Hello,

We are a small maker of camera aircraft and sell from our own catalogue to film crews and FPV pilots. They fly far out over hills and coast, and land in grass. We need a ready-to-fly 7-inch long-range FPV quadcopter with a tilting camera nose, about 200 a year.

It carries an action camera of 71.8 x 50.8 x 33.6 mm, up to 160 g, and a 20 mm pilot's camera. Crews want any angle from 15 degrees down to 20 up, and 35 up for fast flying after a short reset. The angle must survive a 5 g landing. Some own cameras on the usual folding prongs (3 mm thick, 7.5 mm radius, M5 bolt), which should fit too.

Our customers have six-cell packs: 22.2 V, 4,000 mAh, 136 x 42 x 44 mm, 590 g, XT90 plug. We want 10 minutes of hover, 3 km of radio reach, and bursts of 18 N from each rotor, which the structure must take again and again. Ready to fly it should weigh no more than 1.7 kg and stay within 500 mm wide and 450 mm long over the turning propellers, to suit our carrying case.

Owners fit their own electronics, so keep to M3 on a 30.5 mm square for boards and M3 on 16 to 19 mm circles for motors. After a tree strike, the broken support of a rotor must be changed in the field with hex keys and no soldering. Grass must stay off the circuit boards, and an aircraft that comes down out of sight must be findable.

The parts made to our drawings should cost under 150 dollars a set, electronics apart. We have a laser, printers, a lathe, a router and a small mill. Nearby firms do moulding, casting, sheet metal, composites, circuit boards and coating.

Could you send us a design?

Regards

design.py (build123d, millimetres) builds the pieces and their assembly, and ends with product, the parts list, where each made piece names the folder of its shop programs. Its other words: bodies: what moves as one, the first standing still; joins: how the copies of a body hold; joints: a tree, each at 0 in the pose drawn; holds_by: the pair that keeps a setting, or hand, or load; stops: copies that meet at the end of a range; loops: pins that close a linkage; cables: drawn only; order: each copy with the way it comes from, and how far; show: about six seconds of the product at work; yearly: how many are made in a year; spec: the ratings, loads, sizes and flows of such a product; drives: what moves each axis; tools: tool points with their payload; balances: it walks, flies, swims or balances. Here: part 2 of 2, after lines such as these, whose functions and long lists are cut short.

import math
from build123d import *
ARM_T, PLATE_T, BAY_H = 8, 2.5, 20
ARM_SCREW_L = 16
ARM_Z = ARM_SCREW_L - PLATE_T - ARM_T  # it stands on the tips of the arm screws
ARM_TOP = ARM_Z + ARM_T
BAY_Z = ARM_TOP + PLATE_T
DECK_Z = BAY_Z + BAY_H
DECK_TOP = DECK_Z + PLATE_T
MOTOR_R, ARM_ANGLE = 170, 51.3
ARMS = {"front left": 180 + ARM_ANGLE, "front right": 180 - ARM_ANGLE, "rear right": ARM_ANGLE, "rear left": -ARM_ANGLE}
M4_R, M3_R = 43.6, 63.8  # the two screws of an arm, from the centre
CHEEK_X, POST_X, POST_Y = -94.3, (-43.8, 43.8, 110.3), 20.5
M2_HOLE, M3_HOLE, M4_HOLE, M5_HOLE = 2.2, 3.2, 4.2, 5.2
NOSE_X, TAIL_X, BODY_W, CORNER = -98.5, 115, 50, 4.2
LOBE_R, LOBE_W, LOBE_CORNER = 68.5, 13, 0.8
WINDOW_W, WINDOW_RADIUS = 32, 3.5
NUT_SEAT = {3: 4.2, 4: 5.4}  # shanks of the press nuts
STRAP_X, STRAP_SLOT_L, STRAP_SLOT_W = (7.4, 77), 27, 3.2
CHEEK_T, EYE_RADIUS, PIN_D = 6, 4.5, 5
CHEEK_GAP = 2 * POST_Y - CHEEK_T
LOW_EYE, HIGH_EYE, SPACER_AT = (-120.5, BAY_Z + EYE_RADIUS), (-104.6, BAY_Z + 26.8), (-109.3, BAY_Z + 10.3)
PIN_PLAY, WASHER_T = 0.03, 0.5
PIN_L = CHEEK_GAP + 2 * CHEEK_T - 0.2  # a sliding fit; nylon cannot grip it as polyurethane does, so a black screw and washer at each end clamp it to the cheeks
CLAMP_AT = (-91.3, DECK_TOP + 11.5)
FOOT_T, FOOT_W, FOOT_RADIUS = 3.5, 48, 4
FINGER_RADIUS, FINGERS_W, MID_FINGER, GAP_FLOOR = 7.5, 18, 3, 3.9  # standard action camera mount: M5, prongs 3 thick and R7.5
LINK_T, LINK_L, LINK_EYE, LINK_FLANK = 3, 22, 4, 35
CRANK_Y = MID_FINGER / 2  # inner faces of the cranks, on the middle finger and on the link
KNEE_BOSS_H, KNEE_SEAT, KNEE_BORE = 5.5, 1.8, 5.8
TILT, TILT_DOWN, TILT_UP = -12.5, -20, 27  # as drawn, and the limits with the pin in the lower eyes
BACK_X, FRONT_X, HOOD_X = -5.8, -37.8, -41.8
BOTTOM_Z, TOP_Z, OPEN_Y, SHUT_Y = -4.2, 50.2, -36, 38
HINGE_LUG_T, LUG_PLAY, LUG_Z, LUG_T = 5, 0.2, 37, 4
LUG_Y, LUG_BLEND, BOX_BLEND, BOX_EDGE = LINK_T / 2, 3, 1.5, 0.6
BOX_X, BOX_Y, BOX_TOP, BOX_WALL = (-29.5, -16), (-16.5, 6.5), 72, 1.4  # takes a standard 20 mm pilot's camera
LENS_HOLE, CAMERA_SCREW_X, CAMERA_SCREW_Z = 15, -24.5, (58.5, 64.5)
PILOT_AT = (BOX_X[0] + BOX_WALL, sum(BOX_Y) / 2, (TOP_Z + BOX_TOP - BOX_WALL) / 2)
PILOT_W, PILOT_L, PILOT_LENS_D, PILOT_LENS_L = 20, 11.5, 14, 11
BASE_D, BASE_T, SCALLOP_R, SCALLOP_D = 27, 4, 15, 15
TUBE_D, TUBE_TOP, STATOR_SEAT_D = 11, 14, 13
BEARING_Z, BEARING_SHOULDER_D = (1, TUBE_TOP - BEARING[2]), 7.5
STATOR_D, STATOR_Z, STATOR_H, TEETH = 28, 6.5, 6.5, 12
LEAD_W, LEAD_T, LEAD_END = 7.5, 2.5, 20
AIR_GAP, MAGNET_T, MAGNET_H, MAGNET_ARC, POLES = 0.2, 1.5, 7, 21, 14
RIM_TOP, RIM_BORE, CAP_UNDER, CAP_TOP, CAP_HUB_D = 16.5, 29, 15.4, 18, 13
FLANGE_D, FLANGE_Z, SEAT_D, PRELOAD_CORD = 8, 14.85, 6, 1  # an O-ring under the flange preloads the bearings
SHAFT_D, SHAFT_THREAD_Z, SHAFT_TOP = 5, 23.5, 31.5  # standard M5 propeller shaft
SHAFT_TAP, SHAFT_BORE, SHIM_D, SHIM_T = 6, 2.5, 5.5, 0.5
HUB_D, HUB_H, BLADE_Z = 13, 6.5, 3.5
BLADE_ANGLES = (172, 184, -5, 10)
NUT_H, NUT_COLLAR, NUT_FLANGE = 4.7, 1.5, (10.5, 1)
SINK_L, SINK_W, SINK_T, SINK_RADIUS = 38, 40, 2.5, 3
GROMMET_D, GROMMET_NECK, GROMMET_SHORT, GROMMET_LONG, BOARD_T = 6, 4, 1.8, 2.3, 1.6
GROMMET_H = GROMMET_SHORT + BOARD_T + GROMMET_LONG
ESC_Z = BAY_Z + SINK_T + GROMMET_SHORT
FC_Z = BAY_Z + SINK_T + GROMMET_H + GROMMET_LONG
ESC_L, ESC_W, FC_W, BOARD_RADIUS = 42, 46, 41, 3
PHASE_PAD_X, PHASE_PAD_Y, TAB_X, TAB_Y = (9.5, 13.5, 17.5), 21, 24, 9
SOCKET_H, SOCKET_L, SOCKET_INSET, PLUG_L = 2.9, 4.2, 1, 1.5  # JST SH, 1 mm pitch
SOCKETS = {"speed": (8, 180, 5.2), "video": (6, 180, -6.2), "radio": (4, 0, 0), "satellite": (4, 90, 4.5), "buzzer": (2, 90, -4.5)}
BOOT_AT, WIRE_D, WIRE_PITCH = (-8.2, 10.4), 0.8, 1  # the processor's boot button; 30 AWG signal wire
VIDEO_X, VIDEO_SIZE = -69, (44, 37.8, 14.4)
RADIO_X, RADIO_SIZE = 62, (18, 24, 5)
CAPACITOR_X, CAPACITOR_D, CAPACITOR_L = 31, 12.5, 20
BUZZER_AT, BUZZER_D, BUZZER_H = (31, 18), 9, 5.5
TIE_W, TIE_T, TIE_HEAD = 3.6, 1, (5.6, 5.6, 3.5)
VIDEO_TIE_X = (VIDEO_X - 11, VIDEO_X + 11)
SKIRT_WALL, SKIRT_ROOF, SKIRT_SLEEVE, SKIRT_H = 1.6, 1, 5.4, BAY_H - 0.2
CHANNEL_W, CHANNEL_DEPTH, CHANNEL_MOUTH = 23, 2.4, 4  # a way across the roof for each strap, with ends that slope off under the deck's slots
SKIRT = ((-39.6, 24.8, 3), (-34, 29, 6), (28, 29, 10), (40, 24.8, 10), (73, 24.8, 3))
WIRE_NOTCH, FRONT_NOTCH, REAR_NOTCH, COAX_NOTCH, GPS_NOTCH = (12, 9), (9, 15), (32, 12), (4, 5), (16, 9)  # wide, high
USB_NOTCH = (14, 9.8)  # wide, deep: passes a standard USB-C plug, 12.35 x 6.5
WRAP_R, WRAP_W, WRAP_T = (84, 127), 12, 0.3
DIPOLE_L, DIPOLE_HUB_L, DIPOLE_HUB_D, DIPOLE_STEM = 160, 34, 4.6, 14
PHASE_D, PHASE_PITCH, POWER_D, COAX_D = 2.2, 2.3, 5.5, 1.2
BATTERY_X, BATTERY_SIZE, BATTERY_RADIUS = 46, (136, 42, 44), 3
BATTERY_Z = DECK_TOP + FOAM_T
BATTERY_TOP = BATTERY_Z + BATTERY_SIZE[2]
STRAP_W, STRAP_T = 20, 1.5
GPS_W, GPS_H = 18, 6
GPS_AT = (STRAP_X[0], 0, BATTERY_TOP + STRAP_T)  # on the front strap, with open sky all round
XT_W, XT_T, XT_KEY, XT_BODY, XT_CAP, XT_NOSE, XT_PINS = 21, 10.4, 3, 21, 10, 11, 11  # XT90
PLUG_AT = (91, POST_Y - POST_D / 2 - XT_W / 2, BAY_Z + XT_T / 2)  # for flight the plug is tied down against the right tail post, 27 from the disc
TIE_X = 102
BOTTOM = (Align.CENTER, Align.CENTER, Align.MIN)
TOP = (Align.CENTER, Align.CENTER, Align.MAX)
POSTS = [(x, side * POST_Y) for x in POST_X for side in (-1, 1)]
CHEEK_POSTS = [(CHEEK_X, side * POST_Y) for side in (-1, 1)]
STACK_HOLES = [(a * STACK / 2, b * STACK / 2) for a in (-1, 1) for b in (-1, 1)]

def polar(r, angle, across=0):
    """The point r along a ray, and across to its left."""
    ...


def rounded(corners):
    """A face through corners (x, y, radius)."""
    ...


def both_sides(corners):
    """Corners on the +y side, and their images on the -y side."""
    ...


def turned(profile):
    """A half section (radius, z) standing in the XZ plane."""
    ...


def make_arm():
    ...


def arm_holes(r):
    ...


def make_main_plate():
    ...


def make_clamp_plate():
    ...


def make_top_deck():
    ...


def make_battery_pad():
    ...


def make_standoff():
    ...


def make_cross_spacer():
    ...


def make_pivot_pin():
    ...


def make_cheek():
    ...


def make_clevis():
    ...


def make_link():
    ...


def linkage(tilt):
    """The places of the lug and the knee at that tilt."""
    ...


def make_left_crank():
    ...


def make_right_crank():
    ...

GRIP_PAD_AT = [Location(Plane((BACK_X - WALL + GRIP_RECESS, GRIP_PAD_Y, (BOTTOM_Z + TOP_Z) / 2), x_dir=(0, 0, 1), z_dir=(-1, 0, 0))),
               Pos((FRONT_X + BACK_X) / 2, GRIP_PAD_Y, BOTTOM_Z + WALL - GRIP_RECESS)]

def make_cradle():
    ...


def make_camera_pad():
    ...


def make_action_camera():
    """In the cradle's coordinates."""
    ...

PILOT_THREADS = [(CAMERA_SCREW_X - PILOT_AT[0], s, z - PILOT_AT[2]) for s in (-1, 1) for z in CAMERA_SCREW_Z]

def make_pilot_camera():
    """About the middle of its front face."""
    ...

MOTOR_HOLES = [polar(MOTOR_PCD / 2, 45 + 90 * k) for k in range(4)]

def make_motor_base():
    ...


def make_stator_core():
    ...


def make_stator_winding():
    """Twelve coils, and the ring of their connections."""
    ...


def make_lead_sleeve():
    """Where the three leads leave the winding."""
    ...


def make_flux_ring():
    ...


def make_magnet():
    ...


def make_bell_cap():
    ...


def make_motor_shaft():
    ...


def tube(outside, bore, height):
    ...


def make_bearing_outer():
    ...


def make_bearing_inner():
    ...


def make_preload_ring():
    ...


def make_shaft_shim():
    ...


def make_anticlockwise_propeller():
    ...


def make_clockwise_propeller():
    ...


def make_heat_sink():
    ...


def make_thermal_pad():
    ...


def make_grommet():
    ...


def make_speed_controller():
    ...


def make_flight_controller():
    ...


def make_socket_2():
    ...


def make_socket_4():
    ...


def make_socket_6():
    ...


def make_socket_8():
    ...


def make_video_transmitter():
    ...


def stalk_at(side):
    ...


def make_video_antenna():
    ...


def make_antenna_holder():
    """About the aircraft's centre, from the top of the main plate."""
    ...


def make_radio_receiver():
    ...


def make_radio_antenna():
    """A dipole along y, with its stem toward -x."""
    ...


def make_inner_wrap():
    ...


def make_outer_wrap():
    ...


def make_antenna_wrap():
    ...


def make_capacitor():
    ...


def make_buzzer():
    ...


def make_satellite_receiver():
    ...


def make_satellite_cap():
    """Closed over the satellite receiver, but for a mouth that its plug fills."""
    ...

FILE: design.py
def make_skirt():
    outline, side, floor = rounded(both_sides(SKIRT)), SKIRT[2][1], SKIRT_H - CHANNEL_DEPTH
    sleeves = [(x, y) for x, y in POSTS if x == POST_X[1]]

    def channel(x, more):
        """What the way for a strap takes from the roof, with so much more all round."""
        half = [(side + 1, SKIRT_H + 1, 0), (side + 1, floor - CHANNEL_MOUTH - 1 - 1.4 * more, 0), (side - CHANNEL_MOUTH - 0.4 * more, floor - more, 0)]
        return extrude(Plane.YZ.offset(x) * rounded([*half, *[(-y, z, r) for y, z, r in reversed(half)]]), CHANNEL_W / 2 + more, both=True, mode=Mode.PRIVATE)

    with BuildPart() as room:
        with BuildSketch():
            add(outline)
            offset(amount=-SKIRT_WALL)
            with Locations(*sleeves):
                Circle(SKIRT_SLEEVE / 2 + SKIRT_WALL, mode=Mode.SUBTRACT)
            with Locations(*[(x, y + math.copysign(SKIRT_SLEEVE / 2, y)) for x, y in sleeves]):
                Rectangle(SKIRT_SLEEVE + 2 * SKIRT_WALL, SKIRT_SLEEVE, mode=Mode.SUBTRACT)
        extrude(amount=SKIRT_H - SKIRT_ROOF, dir=(0, 0, 1))
        add([channel(x, SKIRT_ROOF) for x in STRAP_X], mode=Mode.SUBTRACT)
    with BuildPart() as skirt:
        extrude(outline, SKIRT_H, dir=(0, 0, 1))
        add([room.part, *[channel(x, 0) for x in STRAP_X]], mode=Mode.SUBTRACT)
        with Locations(*sleeves):
            Hole(SKIRT_SLEEVE / 2)
        with Locations(BOOT_AT):
            Hole(2)
        # notches, open below, so that it goes on over the wires
        notches = [(Pos(*polar(side + 7, angle)) * Rot(Z=angle), WIRE_NOTCH, 16) for angle in ARMS.values()]
        notches += [(Pos(SKIRT[0][0], -SOCKETS["video"][2]), FRONT_NOTCH, 4), (Pos(SKIRT[-1][0], 0), REAR_NOTCH, 4)]
        notches += [(Pos(RADIO_X, s * SKIRT[-1][1]) * Rot(Z=90), COAX_NOTCH, 4) for s in (-1, 1)]
        notches += [(Pos(-GPS_NOTCH[0] / 2 - 1, side) * Rot(Z=90), GPS_NOTCH, 4)]
        for place, (wide, high), deep in notches:
            with Locations(place):
                Box(deep, wide, high, align=BOTTOM, mode=Mode.SUBTRACT)
        with Locations((0, -side, SKIRT_H)):
            Box(USB_NOTCH[0], 2 * (side - FC_W / 2 + SKIRT_ROOF), USB_NOTCH[1], align=TOP, mode=Mode.SUBTRACT)
    return skirt.part


def make_battery():
    with BuildPart() as pack:
        Box(*BATTERY_SIZE, align=BOTTOM)
        fillet(pack.edges(), BATTERY_RADIUS)
    return pack.part


def make_battery_strap():
    """From the underside of the deck, through two of its slots and over the battery."""
    foot, top, shoulder = BATTERY_Z - DECK_Z, BATTERY_TOP - DECK_Z, BATTERY_SIZE[1] / 2 + 0.3
    def loop(t):
        half = [(BODY_W / 2 + t, -t, t), (BODY_W / 2 + t, foot, 0), (shoulder + t, top + t, BATTERY_RADIUS + t)]
        return Plane.YZ * rounded([*half, *[(-y, z, r) for y, z, r in reversed(half)]])
    low, high = Vector(0, -BODY_W / 2 - STRAP_T, foot), Vector(0, -shoulder - STRAP_T, top + STRAP_T)
    with BuildPart() as strap:
        extrude(loop(STRAP_T), STRAP_W / 2, both=True)
        with Locations(Plane((low + high) / 2, x_dir=(1, 0, 0), z_dir=Vector(1, 0, 0).cross(high - low))):
            Box(STRAP_W, 28, 2 * STRAP_T)  # the end, laid back on its hook tape through the buckle
            with Locations((0, 14, 0)):
                Box(STRAP_W + 4, 5, 2, align=BOTTOM)
        extrude(loop(0), STRAP_W / 2, both=True, mode=Mode.SUBTRACT)
    return strap.part


def tie(corners):
    """A cable tie round corners (y, z), from the top of the main plate, with its head under the right rail."""
    with BuildPart() as band:
        with BuildSketch(Plane.YZ):
            opening = Polygon(*corners, align=None)
            offset(amount=TIE_T)
            add(opening, mode=Mode.SUBTRACT)
        extrude(amount=TIE_W / 2, both=True)
        with Locations((0, (WINDOW_W + BODY_W) / 4, -PLATE_T - TIE_T)):
            Box(*TIE_HEAD, align=TOP)
    return band.part


def make_cable_tie():
    """Round the battery plug and the main plate's right rail."""
    left, right, rail = PLUG_AT[1] - XT_W / 2, PLUG_AT[1] + XT_W / 2, BODY_W / 2
    return tie([(rail, -PLATE_T), (rail, 0), (right, XT_T), (left + XT_KEY, XT_T), (left, XT_T - XT_KEY), (left, XT_KEY), (left + XT_KEY, 0), (WINDOW_W / 2 - WINDOW_RADIUS, -PLATE_T)])


def make_transmitter_tie():
    """Round the video transmitter and the main plate."""
    half = [(BODY_W / 2, -PLATE_T), (BODY_W / 2, 0), (VIDEO_SIZE[1] / 2, VIDEO_SIZE[2])]
    return tie([*half, *[(-y, z) for y, z in reversed(half)]])


def xt_section(less=0):
    """XT90: two corners are cut off as the key."""
    w, t, key = XT_W / 2 - less, XT_T / 2 - less, XT_KEY - less / 2
    return rounded([(w, -t, 0), (w, t, 0), (-w + key, t, 0), (-w, t - key, 0), (-w, key - t, 0), (-w + key, -t, 0)])


def xt_half(body):
    """Wire cap and body along +x."""
    with BuildPart() as half:
        loft([Plane.YZ * xt_section(1), Plane.YZ.offset(XT_CAP) * xt_section(0.3)])
        extrude(Plane.YZ.offset(XT_CAP) * xt_section(), body)
        extrude(Plane.YZ.offset(XT_CAP) * (xt_section() - xt_section(0.7)), -0.5, mode=Mode.SUBTRACT)  # seam of the cap
        with Locations(Plane.XY.offset(XT_T / 2), Plane(origin=(0, 0, -XT_T / 2), x_dir=(1, 0, 0), z_dir=(0, 0, -1))):
            with Locations((XT_CAP / 2, 0)):
                with GridLocations(2.5, 0, 2, 1):  # finger grooves
                    Box(1.2, 9, 1.3, align=TOP, mode=Mode.SUBTRACT)
            with Locations((XT_CAP + 3.5, 0)):  # sunk panel, and the windows of the cap's clips
                Box(5, 12, 0.3, align=TOP, mode=Mode.SUBTRACT)
            with Locations((XT_CAP + 0.7, 0)):
                with GridLocations(0, 10, 1, 2):
                    Box(1.4, 1.2, 0.9, align=TOP, mode=Mode.SUBTRACT)
    return half.part


def make_battery_plug():
    with BuildPart() as plug:
        add(xt_half(XT_BODY))
        extrude(Plane.YZ.offset(XT_CAP + XT_BODY) * xt_section(1), -XT_NOSE, mode=Mode.SUBTRACT)
    return plug.part


def make_battery_socket():
    with BuildPart() as mate:
        add(xt_half(XT_BODY - XT_NOSE - 3))
        extrude(Plane.YZ.offset(XT_CAP + XT_BODY - XT_NOSE - 3) * xt_section(1), XT_NOSE)
    return mate.part


# ---------------------------------------------------------------- fasteners

def button_screw(d, length):
    """ISO 7380."""
    head, high, flats = {2.5: (4.7, 1.4, 1.5), 3: (5.7, 1.65, 2), 4: (7.6, 2.2, 2.5), 5: (9.5, 2.75, 3)}[d]
    with BuildPart() as screw:
        with BuildSketch(Plane.XZ):
            with BuildLine():
                Polyline((0.65 * flats, high), (0, high), (0, -length), (0.38 * d, -length), (d / 2, 0.12 * d - length), (d / 2, 0), (head / 2, 0), (head / 2, 0.15 * high))
                RadiusArc((head / 2, 0.15 * high), (0.65 * flats, high), -0.6 * head)
            make_face()
        revolve(axis=Axis.Z)
        with BuildSketch(Plane.XY.offset(high)):
            RegularPolygon(flats / 2, 6, major_radius=False)
        extrude(amount=-0.65 * high, mode=Mode.SUBTRACT)
    return screw.part


def cap_screw(d, length):
    """ISO 4762."""
    head, flats = {2: (3.8, 1.5), 3: (5.5, 2.5)}[d]
    with BuildPart() as screw:
        revolve(turned([(0, -length), (0.38 * d, -length), (d / 2, 0.12 * d - length), (d / 2, 0), (head / 2, 0), (head / 2, 0.9 * d), (head / 2 - 0.08 * d, d), (0, d)]), Axis.Z)
        with BuildSketch(Plane.XY.offset(d)):
            RegularPolygon(flats / 2, 6, major_radius=False)
        extrude(amount=-0.55 * d, mode=Mode.SUBTRACT)
    return screw.part


def nut(d, flats, high):
    with BuildPart() as body:
        with BuildSketch():
            RegularPolygon(flats / 2, 6, major_radius=False)
        extrude(amount=high)
        Hole(d / 2)
    return body.part


def make_propeller_nut():
    """M5, with a flange and a nylon insert."""
    with BuildPart() as body:
        add(nut(SHAFT_D, 8, NUT_H))
        Cylinder(NUT_FLANGE[0] / 2, NUT_FLANGE[1], align=BOTTOM)
        with Locations((0, 0, NUT_H)):
            Cone(3.8, 3.2, NUT_COLLAR, align=BOTTOM)
        Hole(SHAFT_D / 2)
    return body.part


def press_nut(d, outside, high):
    with BuildPart() as body:
        Cylinder(outside / 2, high, align=BOTTOM)
        Cylinder(NUT_SEAT[d] / 2, 0.9, align=TOP)
        Hole(d / 2)
    return body.part


# ---------------------------------------------------------------- places

UNDER = Rot(X=180)
LEFT, RIGHT = Rot(X=90), Rot(X=-90)  # z toward -y, and toward +y
ARM_AT = [Pos(Z=ARM_Z) * Rot(Z=angle) for angle in ARMS.values()]
MOTOR_AT = [arm * Pos(MOTOR_R, 0, ARM_T) for arm in ARM_AT]
ROTOR_AT = [motor * Rot(Z=blade - angle) for motor, blade, angle in zip(MOTOR_AT, BLADE_ANGLES, ARMS.values())]
CRADLE_AT = Pos(LOW_EYE[0], 0, LOW_EYE[1]) * Rot(Y=TILT)
LUG_AT, KNEE_AT = linkage(TILT)
XT_AT = Pos(PLUG_AT)
XT_MATE_AT = XT_AT * Pos(X=2 * (XT_CAP + XT_BODY) - XT_NOSE - 3) * Rot(Y=180)
SOCKET_AT = {name: Pos(Z=FC_Z + BOARD_T) * Rot(Z=way) * Pos(FC_W / 2 - SOCKET_INSET, along) for name, (_, way, along) in SOCKETS.items()}


def at(place, y=0):
    x, z = tuple(place)[:2]
    return [x, y, z]


def bar_at(start, end, y):
    """A link from start toward end, with its thickness from y toward +y."""
    return Location(Plane(at(start, y), x_dir=Vector(at(end)) - Vector(at(start)), z_dir=(0, 1, 0)))


if __name__ == "__main__":
    arm, standoff, cheek, grommet, strap = make_arm(), make_standoff(), make_cheek(), make_grommet(), make_battery_strap()
    base, core, winding, ring, magnet = make_motor_base(), make_stator_core(), make_stator_winding(), make_flux_ring(), make_magnet()
    bell, shaft, outer, inner, shim = make_bell_cap(), make_motor_shaft(), make_bearing_outer(), make_bearing_inner(), make_shaft_shim()
    anticlockwise, clockwise, lock_nut = make_anticlockwise_propeller(), make_clockwise_propeller(), make_propeller_nut()
    m3x6, m3x8, m3x12, m3x16, m3x18 = (button_screw(3, length) for length in (6, 8, 12, ARM_SCREW_L, 18))
    washer, camera_pad, preload_ring, transmitter_tie = tube(7, M3_HOLE, WASHER_T), make_camera_pad(), make_preload_ring(), make_transmitter_tie()
    m4x16, shaft_screw = button_screw(4, ARM_SCREW_L), button_screw(2.5, 5)
    m3_nut, m4_nut, thin_nut = press_nut(3, 6.3, 1.5), press_nut(4, 7.9, 2), nut(3, 5.5, 1.5)
    sleeve, camera_screw, socket_4 = make_lead_sleeve(), cap_screw(2, 4), make_socket_4()
    lollipop, dipole = make_video_antenna(), make_radio_antenna()
    inner_wrap, outer_wrap, antenna_wrap = make_inner_wrap(), make_outer_wrap(), make_antenna_wrap()
    assembly = Compound(children=[
        Pos(Z=ARM_TOP) * make_main_plate(),  # Main plate-1
        Pos(Z=ARM_Z - PLATE_T) * make_clamp_plate(),  # Clamp plate-1
        Pos(Z=DECK_Z) * make_top_deck(),  # Top deck-1
        *[place * arm for place in ARM_AT],  # Arm
        *[Pos(x, y, BAY_Z) * m4x16 for x, y in arm_holes(M4_R)],  # Inner arm screw
        *[Pos(x, y, BAY_Z) * m3x16 for x, y in arm_holes(M3_R)],  # Outer arm screw
        *[Pos(x, y, ARM_Z - PLATE_T) * UNDER * m4_nut for x, y in arm_holes(M4_R)],  # Press nut M4
        *[Pos(x, y, ARM_Z - PLATE_T) * UNDER * m3_nut for x, y in arm_holes(M3_R)],  # Press nut M3
        *[Pos(x, y, BAY_Z) * standoff for x, y in POSTS],  # Standoff
        *[Pos(x, y, ARM_TOP) * UNDER * m3x8 for x, y in POSTS + CHEEK_POSTS],  # Deck screw
        *[Pos(x, y, DECK_TOP) * m3x8 for x, y in POSTS],  # Deck screw
        *[Pos(x, y, BAY_Z) * LEFT * cheek for x, y in CHEEK_POSTS],  # Cheek
        Pos(at(SPACER_AT, CHEEK_GAP / 2)) * LEFT * make_cross_spacer(),  # Cross spacer-1
        *[Pos(at(SPACER_AT, s * (POST_Y + CHEEK_T / 2))) * way * m3x12 for s, way in ((-1, LEFT), (1, RIGHT))],  # Nose screw
        *[Pos(x, y, DECK_TOP + FOOT_T) * m3x12 for x, y in CHEEK_POSTS],  # Nose screw
        Pos(CLAMP_AT[0], 0, DECK_TOP) * make_clevis(),  # Clevis-1
        Pos(at(CLAMP_AT, FINGERS_W / 2)) * RIGHT * button_screw(5, 20),  # Clamp bolt-1
        bar_at(CLAMP_AT, KNEE_AT, -CRANK_Y - LINK_T) * make_left_crank(),  # Left crank-1
        bar_at(CLAMP_AT, KNEE_AT, CRANK_Y) * make_right_crank(),  # Right crank-1
        bar_at(LUG_AT, KNEE_AT, -LINK_T / 2) * make_link(),  # Link-1
        Pos(at(KNEE_AT, CRANK_Y + KNEE_SEAT)) * RIGHT * cap_screw(3, 8),  # Knee screw-1
        Pos(at(LUG_AT, LUG_Y + LUG_T)) * RIGHT * washer,  # Link washer-1
        Pos(at(LUG_AT, LUG_Y + LUG_T + WASHER_T)) * RIGHT * washer,  # Spring washer-1
        Pos(at(LUG_AT, LUG_Y + LUG_T + 2 * WASHER_T)) * RIGHT * cap_screw(3, 10),  # Link screw-1
        CRADLE_AT * make_cradle(),  # Cradle-1
        Pos(at(LOW_EYE, PIN_L / 2)) * LEFT * make_pivot_pin(),  # Pivot pin-1
        *[Pos(at(LOW_EYE, s * (POST_Y + CHEEK_T / 2))) * way * washer for s, way in ((-1, LEFT), (1, RIGHT))],  # Pivot washer
        *[Pos(at(LOW_EYE, s * (POST_Y + CHEEK_T / 2 + WASHER_T))) * way * m3x6 for s, way in ((-1, LEFT), (1, RIGHT))],  # Pivot screw
        *[CRADLE_AT * place * camera_pad for place in GRIP_PAD_AT],  # Camera pad
        CRADLE_AT * make_action_camera(),  # Action camera-1
        CRADLE_AT * Pos(PILOT_AT) * make_pilot_camera(),  # Pilot camera-1
        *[CRADLE_AT * Pos(CAMERA_SCREW_X, y, z) * way * camera_screw for y, way in zip(BOX_Y, (LEFT, RIGHT)) for z in CAMERA_SCREW_Z],  # Camera screw
        *[place * base for place in MOTOR_AT],  # Motor base
        *[place * core for place in MOTOR_AT],  # Stator core
        *[place * winding for place in MOTOR_AT],  # Stator winding
        *[place * sleeve for place in MOTOR_AT],  # Lead sleeve
        *[place * Pos(Z=z) * outer for place in MOTOR_AT for z in BEARING_Z],  # Bearing outer ring
        *[place * Pos(Z=z) * inner for place in MOTOR_AT for z in BEARING_Z],  # Bearing inner ring
        *[place * Pos(*hole, -ARM_T) * UNDER * m3x12 for place in MOTOR_AT for hole in MOTOR_HOLES],  # Motor screw
        *[place * shaft for place in ROTOR_AT],  # Motor shaft
        *[place * bell for place in ROTOR_AT],  # Bell cap
        *[place * ring for place in ROTOR_AT],  # Flux ring
        *[place * Rot(Z=k * 360 / POLES) * magnet for place in ROTOR_AT for k in range(POLES)],  # Magnet
        *[place * Pos(Z=BEARING_Z[0] - SHIM_T) * shim for place in ROTOR_AT],  # Shaft shim
        *[place * Pos(Z=(TUBE_TOP + FLANGE_Z) / 2) * preload_ring for place in ROTOR_AT],  # Preload ring
        *[place * Pos(Z=BEARING_Z[0] - SHIM_T) * UNDER * shaft_screw for place in ROTOR_AT],  # Shaft screw
        *[place * Pos(Z=CAP_TOP) * anticlockwise for place in ROTOR_AT[0::2]],  # Anticlockwise propeller

        *[place * Pos(Z=CAP_TOP) * clockwise for place in ROTOR_AT[1::2]],  # Clockwise propeller
        *[place * Pos(Z=CAP_TOP + HUB_H) * lock_nut for place in ROTOR_AT],  # Propeller nut
        Pos(Z=BAY_Z) * make_heat_sink(),  # Heat sink-1
        Pos(Z=BAY_Z + SINK_T) * make_thermal_pad(),  # Thermal pad-1
        *[Pos(x, y, ARM_TOP) * UNDER * m3x18 for x, y in STACK_HOLES],  # Stack screw
        *[Pos(x, y, BAY_Z + SINK_T) * grommet for x, y in STACK_HOLES],  # Grommet
        *[Pos(x, y, BAY_Z + SINK_T + 2 * GROMMET_H) * UNDER * grommet for x, y in STACK_HOLES],  # Grommet
        *[Pos(x, y, BAY_Z + SINK_T + 2 * GROMMET_H) * thin_nut for x, y in STACK_HOLES],  # Stack nut
        Pos(Z=ESC_Z) * make_speed_controller(),  # Speed controller-1
        Pos(Z=FC_Z) * make_flight_controller(),  # Flight controller-1
        SOCKET_AT["speed"] * make_socket_8(),  # Socket 8-1
        SOCKET_AT["video"] * make_socket_6(),  # Socket 6-1
        *[SOCKET_AT[name] * socket_4 for name in ("radio", "satellite")],  # Socket 4
        SOCKET_AT["buzzer"] * make_socket_2(),  # Socket 2-1
        Pos(CAPACITOR_X, 0, BAY_Z + CAPACITOR_D / 2) * Rot(Y=90) * make_capacitor(),  # Capacitor-1
        Pos(*BUZZER_AT, BAY_Z) * make_buzzer(),  # Buzzer-1
        Pos(VIDEO_X, 0, BAY_Z) * make_video_transmitter(),  # Video transmitter-1
        *[stalk_at(side) * lollipop for side in (-1, 1)],  # Video antenna
        Pos(Z=BAY_Z) * make_antenna_holder(),  # Antenna holder-1
        *[Pos(x, 0, BAY_Z) * transmitter_tie for x in VIDEO_TIE_X],  # Transmitter tie
        Pos(RADIO_X, 0, BAY_Z) * make_radio_receiver(),  # Radio receiver-1
        *[place * Pos(WRAP_R[1], 0, -DIPOLE_HUB_D / 2) * dipole for place in ARM_AT[2:]],  # Radio antenna
        *[place * inner_wrap for place in ARM_AT],  # Inner wrap
        *[place * outer_wrap for place in ARM_AT[:2]],  # Outer wrap
        *[place * antenna_wrap for place in ARM_AT[2:]],  # Antenna wrap
        Pos(Z=BAY_Z) * make_skirt(),  # Skirt-1
        Pos(Z=DECK_TOP) * make_battery_pad(),  # Battery pad-1
        Pos(GPS_AT) * make_satellite_receiver(),  # Satellite receiver-1
        Pos(GPS_AT) * make_satellite_cap(),  # Satellite cap-1
        Pos(BATTERY_X, 0, BATTERY_Z) * make_battery(),  # Battery-1
        *[Pos(x, 0, DECK_Z) * strap for x in STRAP_X],  # Battery strap
        Pos(TIE_X, 0, BAY_Z) * make_cable_tie(),  # Cable tie-1
        XT_AT * make_battery_plug(),  # Battery plug-1
        XT_MATE_AT * make_battery_socket(),  # Battery socket-1
    ])


# ---------------------------------------------------------------- cables

COLOURS = {"black": "#1a1a1a", "red": "#d02a2a", "white": "#e6e6e6", "grey": "#77797d", "yellow": "#e3c22b", "green": "#2f9a4a"}


def spot(place, *xyz):
    return (place * Pos(*xyz)).position


def cable(d, colour, points, first=None, last=None, bodies=()):
    """A cable through points, which leaves the first and meets the last in the given directions."""
    points = [Vector(p) for p in points]
    legs = [b - a for a, b in zip(points, points[1:])]
    ways = [Vector(first or legs[0]), *[a.normalized() * b.length + b.normalized() * a.length for a, b in zip(legs, legs[1:])], Vector(last or legs[-1])]
    bodies = [*bodies, *["frame"] * len(points)]
    return {"d": d, "finish": f"{COLOURS[colour]} plastic", "through": [[body, list(p), list(way.normalized())] for body, p, way in zip(bodies, points, ways)]}


def phase_wires(place):
    lying, bay = ARM_T + PHASE_D / 2 + 0.1, BAY_Z - ARM_Z
    corner = spot(place, MOTOR_R, 0, 0)
    sx, sy = math.copysign(1, corner.X), math.copysign(1, corner.Y)
    for k, x in enumerate(PHASE_PAD_X):
        s = (1 - k) * PHASE_PITCH * sx * sy
        run = [(MOTOR_R - LEAD_END, lying), (WRAP_R[1], lying), (WRAP_R[0] + WRAP_W, lying), (WRAP_R[0] - WRAP_W / 2, lying), (LOBE_R, bay + 2), (M3_R - 5, bay + 3.6), (M4_R + 2, bay + 4.2)]
        pad = (sx * x, sy * PHASE_PAD_Y, ESC_Z + BOARD_T + 0.2 + PHASE_D / 2)
        wire = cable(PHASE_D, "black", [*[spot(place, r, s, z) for r, z in run], pad], last=(-corner.X, -corner.Y, -20))
        for point in wire["through"][:4]:
            point[2] = list(-Vector(corner.X, corner.Y).normalized())
        yield wire


def loom(name, colours, points, last):
    """Wires side by side, from the ways of a plug on the flight controller."""
    plug, colours = SOCKET_AT[name], colours.split()
    first = spot(plug, 1, 0, 0) - plug.position
    points = [spot(plug, PLUG_L - 0.2, 0, SOCKET_H / 2), *map(Vector, points)]
    sides = [spot(plug, 0, 1, 0) - plug.position]
    for _, _, (x, y, z) in cable(WIRE_D, "black", points, first, last)["through"][1:]:
        side = Vector(-y, x).normalized() if abs(z) < 0.9 else sides[-1]
        sides.append(-side if side.dot(sides[-1]) < -0.9 else side)  # a flat loom folds back without a twist
    for k, colour in enumerate(colours):
        yield cable(WIRE_D, colour, [p + side * (k - (SOCKETS[name][0] - 1) / 2) * WIRE_PITCH for p, side in zip(points, sides)], first, last)


def radio_coax(place, side):
    s, top = -side, ARM_T + COAX_D / 2 + 0.1
    run = [(WRAP_R[1] - DIPOLE_STEM, 0, -DIPOLE_HUB_D / 2), (108, s * 4.5, -2), (105, s * 7.5, 4), (99, s * 6, top + 0.6), (WRAP_R[0] + WRAP_W / 2, s * 4.5, top),
           (WRAP_R[0] - WRAP_W / 2, s * 4.7, top), (72, s * 9, top + 1)]
    points = [*[spot(place, *p) for p in run], (RADIO_X - 1, side * 34, BAY_Z + 2.2), (RADIO_X, side * 24, BAY_Z + 2.2), (RADIO_X, side * RADIO_SIZE[1] / 2, BAY_Z + 2.2)]
    return cable(COAX_D, "black", points)


def power_leads(side, colour):
    z, pin, end = ESC_Z + BOARD_T + POWER_D / 2, side * XT_PINS / 2, BATTERY_X + BATTERY_SIZE[0] / 2
    past = [(CAPACITOR_X + CAPACITOR_L, side * (TAB_Y + 0.5), z), (RADIO_X + RADIO_SIZE[0] / 2, PLUG_AT[1] / 2 + side * (TAB_Y - 2), z - 1)]
    yield cable(POWER_D, colour, [(TAB_X, side * TAB_Y, z), *past, spot(XT_AT, 0, pin, 0)], (1, 0, 0), (1, 0, 0))
    low, high = spot(XT_MATE_AT, 0, pin, 0), Vector(end, PLUG_AT[1] + pin, BATTERY_Z + BATTERY_SIZE[2] / 2)
    radius = (high.Z - low.Z) / 2
    bow = range(-90, 91, 45)
    lead = cable(POWER_D, colour, [*[at(Vector(low.X, low.Z + radius) + Vector(polar(radius, angle)), low.Y) for angle in bow], high], last=(-1, 0, 0))
    for point, angle in zip(lead["through"], bow):
        point[2] = at(polar(1, angle + 90))
    yield lead
    yield cable(0.8, colour, [(CAPACITOR_X, side * 2.5, BAY_Z + CAPACITOR_D / 2), (TAB_X, side * (TAB_Y - 2.8), ESC_Z + BOARD_T + 0.4)], (-1, 0, 0.2), (-1, side, 0))


PLUG_Z = FC_Z + BOARD_T + SOCKET_H / 2
SLACK_Z = BAY_Z + VIDEO_SIZE[2] + TIE_T + 1.5  # the camera's coax lies in a loose loop on the transmitter, and pays out as the cradle tilts
SPEED_Y, VIDEO_Y, GPS_LEAD_X = (-SOCKETS[name][2] for name in ("speed", "video", "satellite"))
GPS_PLUG = Vector(GPS_AT) + Vector(0, GPS_W / 2 + PLUG_L, SOCKET_H / 2)
LOW_PLUG = Vector(-ESC_L / 2 + SOCKET_INSET - PLUG_L, SPEED_Y, ESC_Z + BOARD_T + SOCKET_H / 2)

# Rails. Battery 22.2 V (25.2 full), 90 A at most: XT90 and 10 AWG leads to the speed controller, with 1000 uF across its tabs.
#   Hover draws 15 A, and four motors at rated torque (25 A in the windings, at three quarters of the voltage) 76 A. Any motor may take its peak;
#   the flight controller reads the shunt and takes the common throttle back at 90 A in all, the rating of the plug.
#   Each motor: one 55 A channel of the speed controller, three 18 AWG phase wires, 40 A peak; no brake, the idle phase is its encoder.
#   Battery rail, 1 A, fused on the flight controller: eight-way cable, with four motor signals, the shunt's signal and telemetry.
#   9 V, 1 A, from the flight controller: six-way cable to the video transmitter, which feeds the pilot's camera through its coax.
#   5 V, 0.5 A, from the flight controller or its USB socket, each through a diode: four-way cables to the radio and satellite receivers, two wires to the buzzer.
#   3.3 V, 0.2 A, on the flight controller: processor, gyro, barometer. The action camera runs on its own cell.
# As is usual on such aircraft, the pack has no protection board and the motors no fuse: the flight controller limits the current,
#   measures the volts and warns, and the pack is charged off the aircraft; its balance lead is left off.
#   The speed controller gives a standing rotor at most a tenth of the voltage, which drives 42 A,
#   and cuts it off after half a second under throttle, until the pilot disarms.
# Stop: the radio's arming switch, or a lost signal, stops the motors; pulling the XT90 cuts every rail.
CABLES = [
    *[wire for place in ARM_AT for wire in phase_wires(place)],
    *power_leads(1, "red"), *power_leads(-1, "black"),
    *loom("speed", "red black yellow green white white white white", [(LOW_PLUG.X - 4.5, SPEED_Y, (PLUG_Z + LOW_PLUG.Z) / 2), LOW_PLUG], (1, 0, 0)),
    *loom("video", "red black white grey black", [(SKIRT[0][0] + 3, VIDEO_Y, BAY_Z + 9), (VIDEO_X + VIDEO_SIZE[0] / 2, VIDEO_Y, BAY_Z + 8)], (-1, 0, 0)),
    *loom("radio", "red black yellow white", [(CAPACITOR_X + CAPACITOR_L, 0, PLUG_Z + 0.5), (RADIO_X, 0, BAY_Z + RADIO_SIZE[2])], (0, 0, -1)),
    *loom("satellite", "red black yellow green", [(GPS_LEAD_X, 25, PLUG_Z - 3), (GPS_LEAD_X, 29, BAY_Z + 6.5), (GPS_LEAD_X, 34, PLUG_Z - 1), (-3, 34, DECK_TOP), (2, 31, 52), (GPS_PLUG.X, 26, BATTERY_TOP - 5), (GPS_PLUG.X, 20, GPS_PLUG.Z + 1), GPS_PLUG], (0, -1, 0)),
    *loom("buzzer", "red black", [(10, 24.5, PLUG_Z), (21, 23.5, PLUG_Z), (BUZZER_AT[0] - 2, BUZZER_AT[1], BAY_Z + BUZZER_H)], (0, 0, -1)),
    radio_coax(ARM_AT[2], 1), radio_coax(ARM_AT[3], -1),
    cable(2, "black", [spot(CRADLE_AT, PILOT_AT[0] + PILOT_L, -10, PILOT_AT[2]), spot(CRADLE_AT, -1, -10, 47), spot(CRADLE_AT, 0, -10, 30),
                       (-104, -10, SLACK_Z + 1), (VIDEO_X - 19, -11, SLACK_Z), (VIDEO_X, -11, SLACK_Z), (VIDEO_X + 11, 0, SLACK_Z), (VIDEO_X, 11, SLACK_Z),
                       (VIDEO_TIE_X[0], 11, SLACK_Z), (VIDEO_X - 19, 11, BAY_Z + VIDEO_SIZE[2])], spot(CRADLE_AT, 1, 0, 0) - CRADLE_AT.position, (-1, 0, -0.7), ["cradle"] * 3),
]


# ---------------------------------------------------------------- product

def copies(name, first, last=None):
    return [f"{name}-{k}" for k in range(first, (last or first) + 1)]


def made(name, material, finish, **more):
    return {name: {"folder": name.lower().replace(" ", "_"), "material": material, "finish": finish, **more}}


def bought(name, what, finish=None, material=None, grams=None, **more):
    return {name: {"bought": what, **{k: v for k, v in (("finish", finish), ("material", material), ("grams", grams)) if v}, **more}}


def put(names, way=None, travel=30, **more):
    return {"put": [names] if isinstance(names, str) else names, **({"from": way, "travel": travel} if way else {}), **more}


UP, DOWN, PORT, STARBOARD = [0, 0, 1], [0, 0, -1], [0, -1, 0], [0, 1, 0]
MOTORS = range(1, len(ARMS) + 1)
PROPELLERS = ["Anticlockwise propeller-1", "Clockwise propeller-1", "Anticlockwise propeller-2", "Clockwise propeller-2"]
CARBON, WEAVE = "carbon-epoxy laminate", "#45474c plastic"
BLACK = "#1c1c1e anodised"
MOTOR = "brushless outrunner motor 2806.5, balanced, 1300 rpm/V, 25 V 40 A"


def magnets(n):
    return copies("Magnet", POLES * (n - 1) + 1, POLES * n)


def rings(kind, n):
    return copies(f"Bearing {kind} ring", 2 * n - 1, 2 * n)


def stator(n):
    return [f"Motor base-{n}", f"Stator core-{n}", f"Stator winding-{n}", f"Lead sleeve-{n}", *rings("outer", n)]


def rotor(n):
    return [f"Motor shaft-{n}", f"Bell cap-{n}", f"Flux ring-{n}", *magnets(n), *rings("inner", n), f"Preload ring-{n}", f"Shaft shim-{n}", f"Shaft screw-{n}"]


def thread(male, d, pitch, start, end):
    return {"male": male, "d": d, "pitch": pitch, "from": list(start), "to": list(end)}


AFT = [1, 0, 0]
CRADLE_BACK = list(spot(CRADLE_AT, 1, 0, 0) - CRADLE_AT.position)
CRANK_WAY = list((Vector(at(KNEE_AT)) - Vector(at(CLAMP_AT))).normalized())

product = {
    "name": "7-inch long-range FPV quadcopter with tilting camera nose",
    "yearly": 200,
    "pieces": {
        **made("Main plate", CARBON, WEAVE), **made("Clamp plate", CARBON, WEAVE), **made("Top deck", CARBON, WEAVE), **made("Arm", CARBON, WEAVE),
        **made("Standoff", "aluminium 6061-T6", BLACK), **made("Cross spacer", "aluminium 6061-T6", BLACK),
        **made("Pivot pin", "stainless steel 303", "blackened steel"),
        **made("Cheek", "aluminium 6061-T6", BLACK), **made("Clevis", "aluminium 7075-T6", BLACK), **made("Link", "aluminium 7075-T6", BLACK),
        **made("Left crank", "aluminium 7075-T6", BLACK), **made("Right crank", "aluminium 7075-T6", BLACK),
        **made("Cradle", "PA12", "#1c1c1e plastic"),
        **made("Camera pad", "foam", "#2c2c2e rubber"), **made("Antenna holder", "PA12", "#1c1c1e plastic"),
        **made("Satellite cap", "PETG", "clear"),
        **made("Skirt", "PETG", "clear"), **made("Battery pad", "foam", "#2c2c2e rubber"), **made("Heat sink", "aluminium 6061-T6", "aluminium"),
        **made("Flight controller", "FR4", "green plastic"),
        **bought("Inner arm screw", "ISO7380 M4x16", "stainless steel"), **bought("Outer arm screw", "ISO7380 M3x16", "stainless steel"),
        **bought("Deck screw", "ISO7380 M3x8", "stainless steel"), **bought("Nose screw", "ISO7380 M3x12", "stainless steel"),
        **bought("Motor screw", "ISO7380 M3x12", "stainless steel"), **bought("Stack screw", "ISO7380 M3x18", "stainless steel"),
        **bought("Clamp bolt", "ISO7380 M5x20", "stainless steel"), **bought("Link washer", "ISO7089 M3", "stainless steel"),
        **bought("Spring washer", "DIN137 M3", "stainless steel"),  # on the plain one; it follows the nylon lug as it settles
        **bought("Pivot screw", "ISO7380 M3x6", "blackened steel"), **bought("Pivot washer", "ISO7089 M3", "blackened steel"),
        **bought("Link screw", "ISO4762 M3x10", "stainless steel"), **bought("Knee screw", "ISO4762 M3x8", "stainless steel"),
        **bought("Camera screw", "ISO4762 M2x4", "blackened steel"),
        **bought("Press nut M3", "CLINCH M3"), **bought("Press nut M4", "CLINCH M4"), **bought("Stack nut", "ISO4035 M3"),
        **bought("Propeller nut", "flanged nylon-insert lock nut M5", "blackened steel", "steel", 1.4, threads=[thread(False, SHAFT_D, 0.8, (0, 0, 0), (0, 0, NUT_H))]),
        # the parts of one bought motor, 53 g
        **bought("Motor base", MOTOR, BLACK, "aluminium", 4, threads=[thread(False, 3, 0.5, (*p, 0), (*p, BASE_T)) for p in MOTOR_HOLES]),
        **bought("Motor shaft", MOTOR, "stainless steel", "steel", 4, threads=[thread(True, SHAFT_D, 0.8, (0, 0, SHAFT_TOP), (0, 0, SHAFT_THREAD_Z))]),
        **bought("Bell cap", MOTOR, "#b8232f anodised", "aluminium", 3), **bought("Flux ring", MOTOR, "#2a2a2d paint", "steel", 8),
        # the core is a stack of insulated laminations 0.2 thick, drawn as one
        **bought("Stator core", MOTOR, "steel", "electrical steel NO20", 14), **bought("Stator winding", MOTOR, "copper", "copper", 11),
        **bought("Lead sleeve", MOTOR, "black plastic", "PVC", 0.5), **bought("Magnet", MOTOR, "chrome", "neodymium", 0.43),
        **bought("Bearing outer ring", MOTOR, "steel", "steel", 0.7), **bought("Bearing inner ring", MOTOR, "steel", "steel", 0.3),
        **bought("Preload ring", MOTOR, "black rubber", "rubber NBR", 0.02), **bought("Shaft shim", MOTOR, "brass", "brass", 0.1),
        **bought("Shaft screw", MOTOR, "stainless steel", "steel", 0.3),
        **bought("Anticlockwise propeller", "propeller 7 x 4 x 3, anticlockwise", "#8e9096 plastic", "PC", 7.5),
        **bought("Clockwise propeller", "propeller 7 x 4 x 3, clockwise", "#8e9096 plastic", "PC", 7.5),
        **bought("Action camera", "action camera 71.8 x 50.8 x 33.6", "#303134 plastic", "PC", 153, prop=True),
        **bought("Pilot camera", "FPV camera 20 mm, 3.3 V 0.5 W", "black plastic", "aluminium", 8,
                 threads=[thread(False, 2, 0.4, (x, s * PILOT_W / 2, z), (x, s * (PILOT_W / 2 - 4), z)) for x, s, z in PILOT_THREADS]),
        **bought("Speed controller", "4-in-1 brushless speed controller board, 6S 25.2 V, 4 x 55 A, with shunt and stalled-rotor cut-off", "#1d2a4a plastic", "FR4", 17),
        **bought("Thermal pad", "insulating thermal pad 23 x 38 x 1", "#8fb4d6 rubber", "silicone", 2),
        **bought("Grommet", "flight stack grommet M3 x 6", "#3b6fd0 rubber", "silicone", 0.15),
        **{k: v for ways in (2, 4, 6, 8) for k, v in bought(f"Socket {ways}", f"JST SH {ways}-way connector, socket and keyed plug, 1 A", "white plastic", "PA6", 0.2).items()},
        **bought("Capacitor", "low-ESR electrolytic capacitor 1000 uF 35 V", "#27302a plastic", "aluminium", 4),
        **bought("Buzzer", "buzzer 5 V 30 mA", "black plastic", "ABS", 1),
        **bought("Video transmitter", "digital video transmitter 5.8 GHz, 7.4 to 17.6 V, 7 W", "#55575c paint", "aluminium", 37),
        **bought("Video antenna", "5.8 GHz stalk antenna with MMCX plug", "black plastic", "ABS", 3.7),
        **bought("Radio receiver", "diversity radio receiver 868 MHz, 5 V 0.5 W", "#1f5a36 plastic", "FR4", 2),
        **bought("Radio antenna", "868 MHz T antenna", "black rubber", "TPU", 3.5),
        **bought("Satellite receiver", "GNSS receiver with patch antenna 18 x 18, 5 V 0.2 W", "#3a3a3c plastic", "FR4", 5),
        **{k: v for name in ("Inner wrap", "Outer wrap", "Antenna wrap") for k, v in bought(name, "cloth tape 12 mm", "#2c2c2e fabric", "fabric", 0.2).items()},
        **bought("Battery", "lithium polymer battery 6S 22.2 V 4000 mAh 60C", "#2b2d33 plastic", "PVC", 590),
        **bought("Battery strap", "hook-and-loop battery strap 20 x 250 with buckle", "black fabric", "fabric", 6),
        **bought("Cable tie", "cable tie 3.6 x 150", "black plastic", "PA6", 0.4), **bought("Transmitter tie", "cable tie 3.6 x 200", "black plastic", "PA6", 0.6),
        **bought("Battery plug", "XT90 connector, male plug, 90 A", "#f2c230 plastic", "PA6", 8),
        **bought("Battery socket", "XT90 connector, female plug, 90 A", "#f2c230 plastic", "PA6", 7),
    },
    "bodies": {
        "frame": ["Main plate-1"],
        "cradle": ["Cradle-1", "Action camera-1", "Pilot camera-1", *copies("Camera pad", 1, 2), *copies("Camera screw", 1, 4)],
        "link": ["Link-1", "Link washer-1", "Spring washer-1", "Link screw-1"],
        "crank": ["Left crank-1", "Right crank-1", "Knee screw-1"],
        **{f"{name} rotor": [*rotor(n), PROPELLERS[n - 1], f"Propeller nut-{n}"] for n, name in zip(MOTORS, ARMS)},
    },
    "joins": [
        # knurled nuts that cut into the laminate and are drawn against it by their screws; their shanks are plain here
        *[[f"Press nut M{d}-{n}", "Clamp plate-1", "press"] for d in (3, 4) for n in MOTORS],
        # medium thread locker; every other screw into metal takes it too, but those of the nose's linkage and pivot have a nylon patch
        *[[f"Stack nut-{n}", f"Stack screw-{n}", "glue"] for n in range(1, 5)],
        ["Action camera-1", "Cradle-1", "snap"], *[[pad, "Cradle-1", "glue"] for pad in copies("Camera pad", 1, 2)],
        ["Thermal pad-1", "Heat sink-1", "glue"], ["Battery pad-1", "Top deck-1", "glue"], ["Satellite receiver-1", "Battery strap-1", "glue"],
        ["Satellite cap-1", "Battery strap-1", "glue"],  # silicone, which also fills the play round the receiver
        *[[f"{name}-1", "Main plate-1", "glue"] for name in ("Video transmitter", "Radio receiver", "Buzzer", "Capacitor")],  # insulating foam tape, left undrawn
        *[[name, "Flight controller-1", "solder"] for name in ("Socket 8-1", "Socket 6-1", "Socket 4-1", "Socket 4-2", "Socket 2-1")],
        *[[name, "Antenna holder-1", "snap"] for name in copies("Video antenna", 1, 2)],
        *[[name, other, "tie"] for name in copies("Transmitter tie", 1, 2) for other in ("Main plate-1", "Video transmitter-1")],
        *[[f"Inner wrap-{n}", f"Arm-{n}", "glue"] for n in MOTORS],
        *[[f"Outer wrap-{n}", f"Arm-{n}", "glue"] for n in (1, 2)], *[[f"Antenna wrap-{n}", f"Arm-{n + 2}", "glue"] for n in (1, 2)],
        *[[f"Antenna wrap-{n}", f"Radio antenna-{n}", "glue"] for n in (1, 2)],
        *[[strap, other, "tie"] for strap in copies("Battery strap", 1, 2) for other in ("Top deck-1", "Battery-1")],  # shut by hook and loop
        ["Cable tie-1", "Main plate-1", "tie"], ["Cable tie-1", "Battery plug-1", "tie"],
        ["Battery socket-1", "Battery plug-1", "press"],  # held by its sprung contacts, and pulled by hand
    ],
    "joints": [
        *[{"name": name, "type": "hinge", "on": "frame", "moves": f"{name} rotor", "at": list(spot(place, 0, 0, STATOR_Z)), "axis": UP} for name, place in zip(ARMS, MOTOR_AT)],
        # set by hand, and locked by the clamp bolt, the knee screw and the link screw, so that no play is left;
        # with its pin moved to the upper eyes the same cradle tilts from 30 down to 40 up, which no joint can say
        {"name": "tilt", "type": "hinge", "on": "frame", "moves": "cradle", "at": at(LOW_EYE), "axis": STARBOARD, "range": [TILT_DOWN - TILT, TILT_UP - TILT],
         "holds_by": ["Right crank-1", "Clevis-1"]},
        # neither of these turns all round: the loop sets how far they go
        {"name": "link pin", "type": "hinge", "on": "cradle", "moves": "link", "at": at(LUG_AT), "axis": STARBOARD, "holds_by": ["Link-1", "Cradle-1"]},
        {"name": "clamp", "type": "hinge", "on": "frame", "moves": "crank", "at": at(CLAMP_AT), "axis": STARBOARD, "holds_by": ["Right crank-1", "Clevis-1"]},
    ],
    "stops": [{"joint": "tilt", "at": TILT_DOWN - TILT, "between": ["Right crank-1", "Clevis-1"]},
              {"joint": "tilt", "at": TILT_UP - TILT, "between": ["Cradle-1", "Right crank-1"]}],
    "loops": [{"between": ["link", "crank"], "at": at(KNEE_AT), "axis": STARBOARD}],
    # direct drive; 1300 rpm/V gives 0.0073 N m an ampere (25 A rated, 40 A peak), and 28,900 rpm unloaded at 22.2 V
    "drives": [{"joint": name, "by": [f"Stator core-{n}", f"Flux ring-{n}"], "rated": 0.18, "peak": 0.29, "speed": 173000} for n, name in zip(MOTORS, ARMS)],
    "tools": [{"on": "Cradle-1", "at": list(spot(CRADLE_AT, (FRONT_X + BACK_X) / 2, 0, (TOP_Z + BOTTOM_Z) / 2)), "payload_kg": 0.16}],
    "balances": True,
    "cables": CABLES,
    "order": [
        put("Main plate-1"), put("Heat sink-1", UP), put(copies("Stack screw", 1, 4), DOWN),
        put(copies("Standoff", 1, 6), UP),
        {"group": "nose", "steps": [put("Cross spacer-1"), put("Cheek-1", PORT), put("Cheek-2", STARBOARD), put("Nose screw-1", PORT), put("Nose screw-2", STARBOARD)]},
        put("@nose", UP), put(copies("Deck screw", 1, 8), DOWN), put(copies("Arm", 1, 4), DOWN),
        {"group": "clamp plate", "steps": [put("Clamp plate-1"), put([*copies("Press nut M3", 1, 4), *copies("Press nut M4", 1, 4)], DOWN)]},
        put("@clamp plate", DOWN), put([*copies("Inner arm screw", 1, 4), *copies("Outer arm screw", 1, 4)], UP),
        *[put([*stator(n), *rotor(n)], UP) for n in MOTORS], put(copies("Motor screw", 1, 16), DOWN),
        put("Thermal pad-1", UP),
        {"group": "speed controller", "steps": [put("Speed controller-1"), put(copies("Grommet", 1, 4), UP)]}, put("@speed controller", UP),
        {"group": "flight controller", "steps": [put("Flight controller-1"), put(["Socket 8-1", "Socket 6-1", "Socket 4-1", "Socket 4-2", "Socket 2-1"], UP),
                                                 put(copies("Grommet", 5, 8), DOWN)]},
        put("@flight controller", UP), put(copies("Stack nut", 1, 4), UP),
        put(["Capacitor-1", "Buzzer-1", "Radio receiver-1", "Video transmitter-1"], UP),
        put("Video antenna-1", PORT), put("Video antenna-2", STARBOARD), put("Antenna holder-1", UP), put(copies("Radio antenna", 1, 2), DOWN),
        put([*copies("Inner wrap", 1, 4), *copies("Outer wrap", 1, 2), *copies("Antenna wrap", 1, 2)], in_place="wound"),
        put("Battery plug-1", UP), put(["Cable tie-1", *copies("Transmitter tie", 1, 2)], in_place="tied"),
        put("Skirt-1", UP),  # over all leads, which are plugged into the flight controller by now
        put("Top deck-1", UP), put(copies("Deck screw", 9, 14), UP), put("Clevis-1", UP), put(copies("Nose screw", 3, 4), UP),
        put("Battery pad-1", UP),
        {"group": "linkage", "steps": [put("Left crank-1"), put("Link-1", STARBOARD), put("Right crank-1", STARBOARD), put("Knee screw-1", STARBOARD)]},
        put("@linkage", CRANK_WAY), put("Clamp bolt-1", STARBOARD),
        {"group": "cradle", "steps": [put("Cradle-1"), put("Pilot camera-1", CRADLE_BACK), put(copies("Camera screw", 1, 2), PORT), put(copies("Camera screw", 3, 4), STARBOARD),
                                      *[put(f"Camera pad-{n}", path=[list(spot(CRADLE_AT * place, 0, 0, 5) - spot(CRADLE_AT * place, 0, 0, 0)), [0, -60, 0]]) for n, place in enumerate(GRIP_PAD_AT, 1)]]},
        put("@cradle", [-v for v in CRADLE_BACK], 40), put("Pivot pin-1", PORT, 60),
        put("Pivot washer-1", PORT), put("Pivot screw-1", PORT), put("Pivot washer-2", STARBOARD), put("Pivot screw-2", STARBOARD),
        put("Link washer-1", STARBOARD), put("Spring washer-1", STARBOARD), put("Link screw-1", STARBOARD),
        put("Action camera-1", PORT, 80),
        put("Battery-1", UP), put(copies("Battery strap", 1, 2), in_place="threaded"), put("Satellite receiver-1", UP), put("Satellite cap-1", UP),
        put(PROPELLERS, UP), put(copies("Propeller nut", 1, 4), UP), put("Battery socket-1", AFT),
    ],
    "show": [
        {"move": {"tilt": TILT_UP - TILT}, "seconds": 1.2},
        {"move": {name: turn * 1440 for name, turn in zip(ARMS, (1, -1, 1, -1))}, "seconds": 2, "steady": True},
        {"move": {"tilt": TILT_DOWN - TILT}, "seconds": 1.2},
        {"move": {name: turn * 2880 for name, turn in zip(ARMS, (1, -1, 1, -1))}, "seconds": 2, "steady": True},
    ],
    "spec": {"grams": 1500, "volts": 22.2, "mates": [["Main plate-1", "holes 30.5"], ["Arm-1", "PCD 19"]],
             "loads": [{"on": f"Motor base-{n}", "newtons": 18, "way": UP} for n in MOTORS]},
}
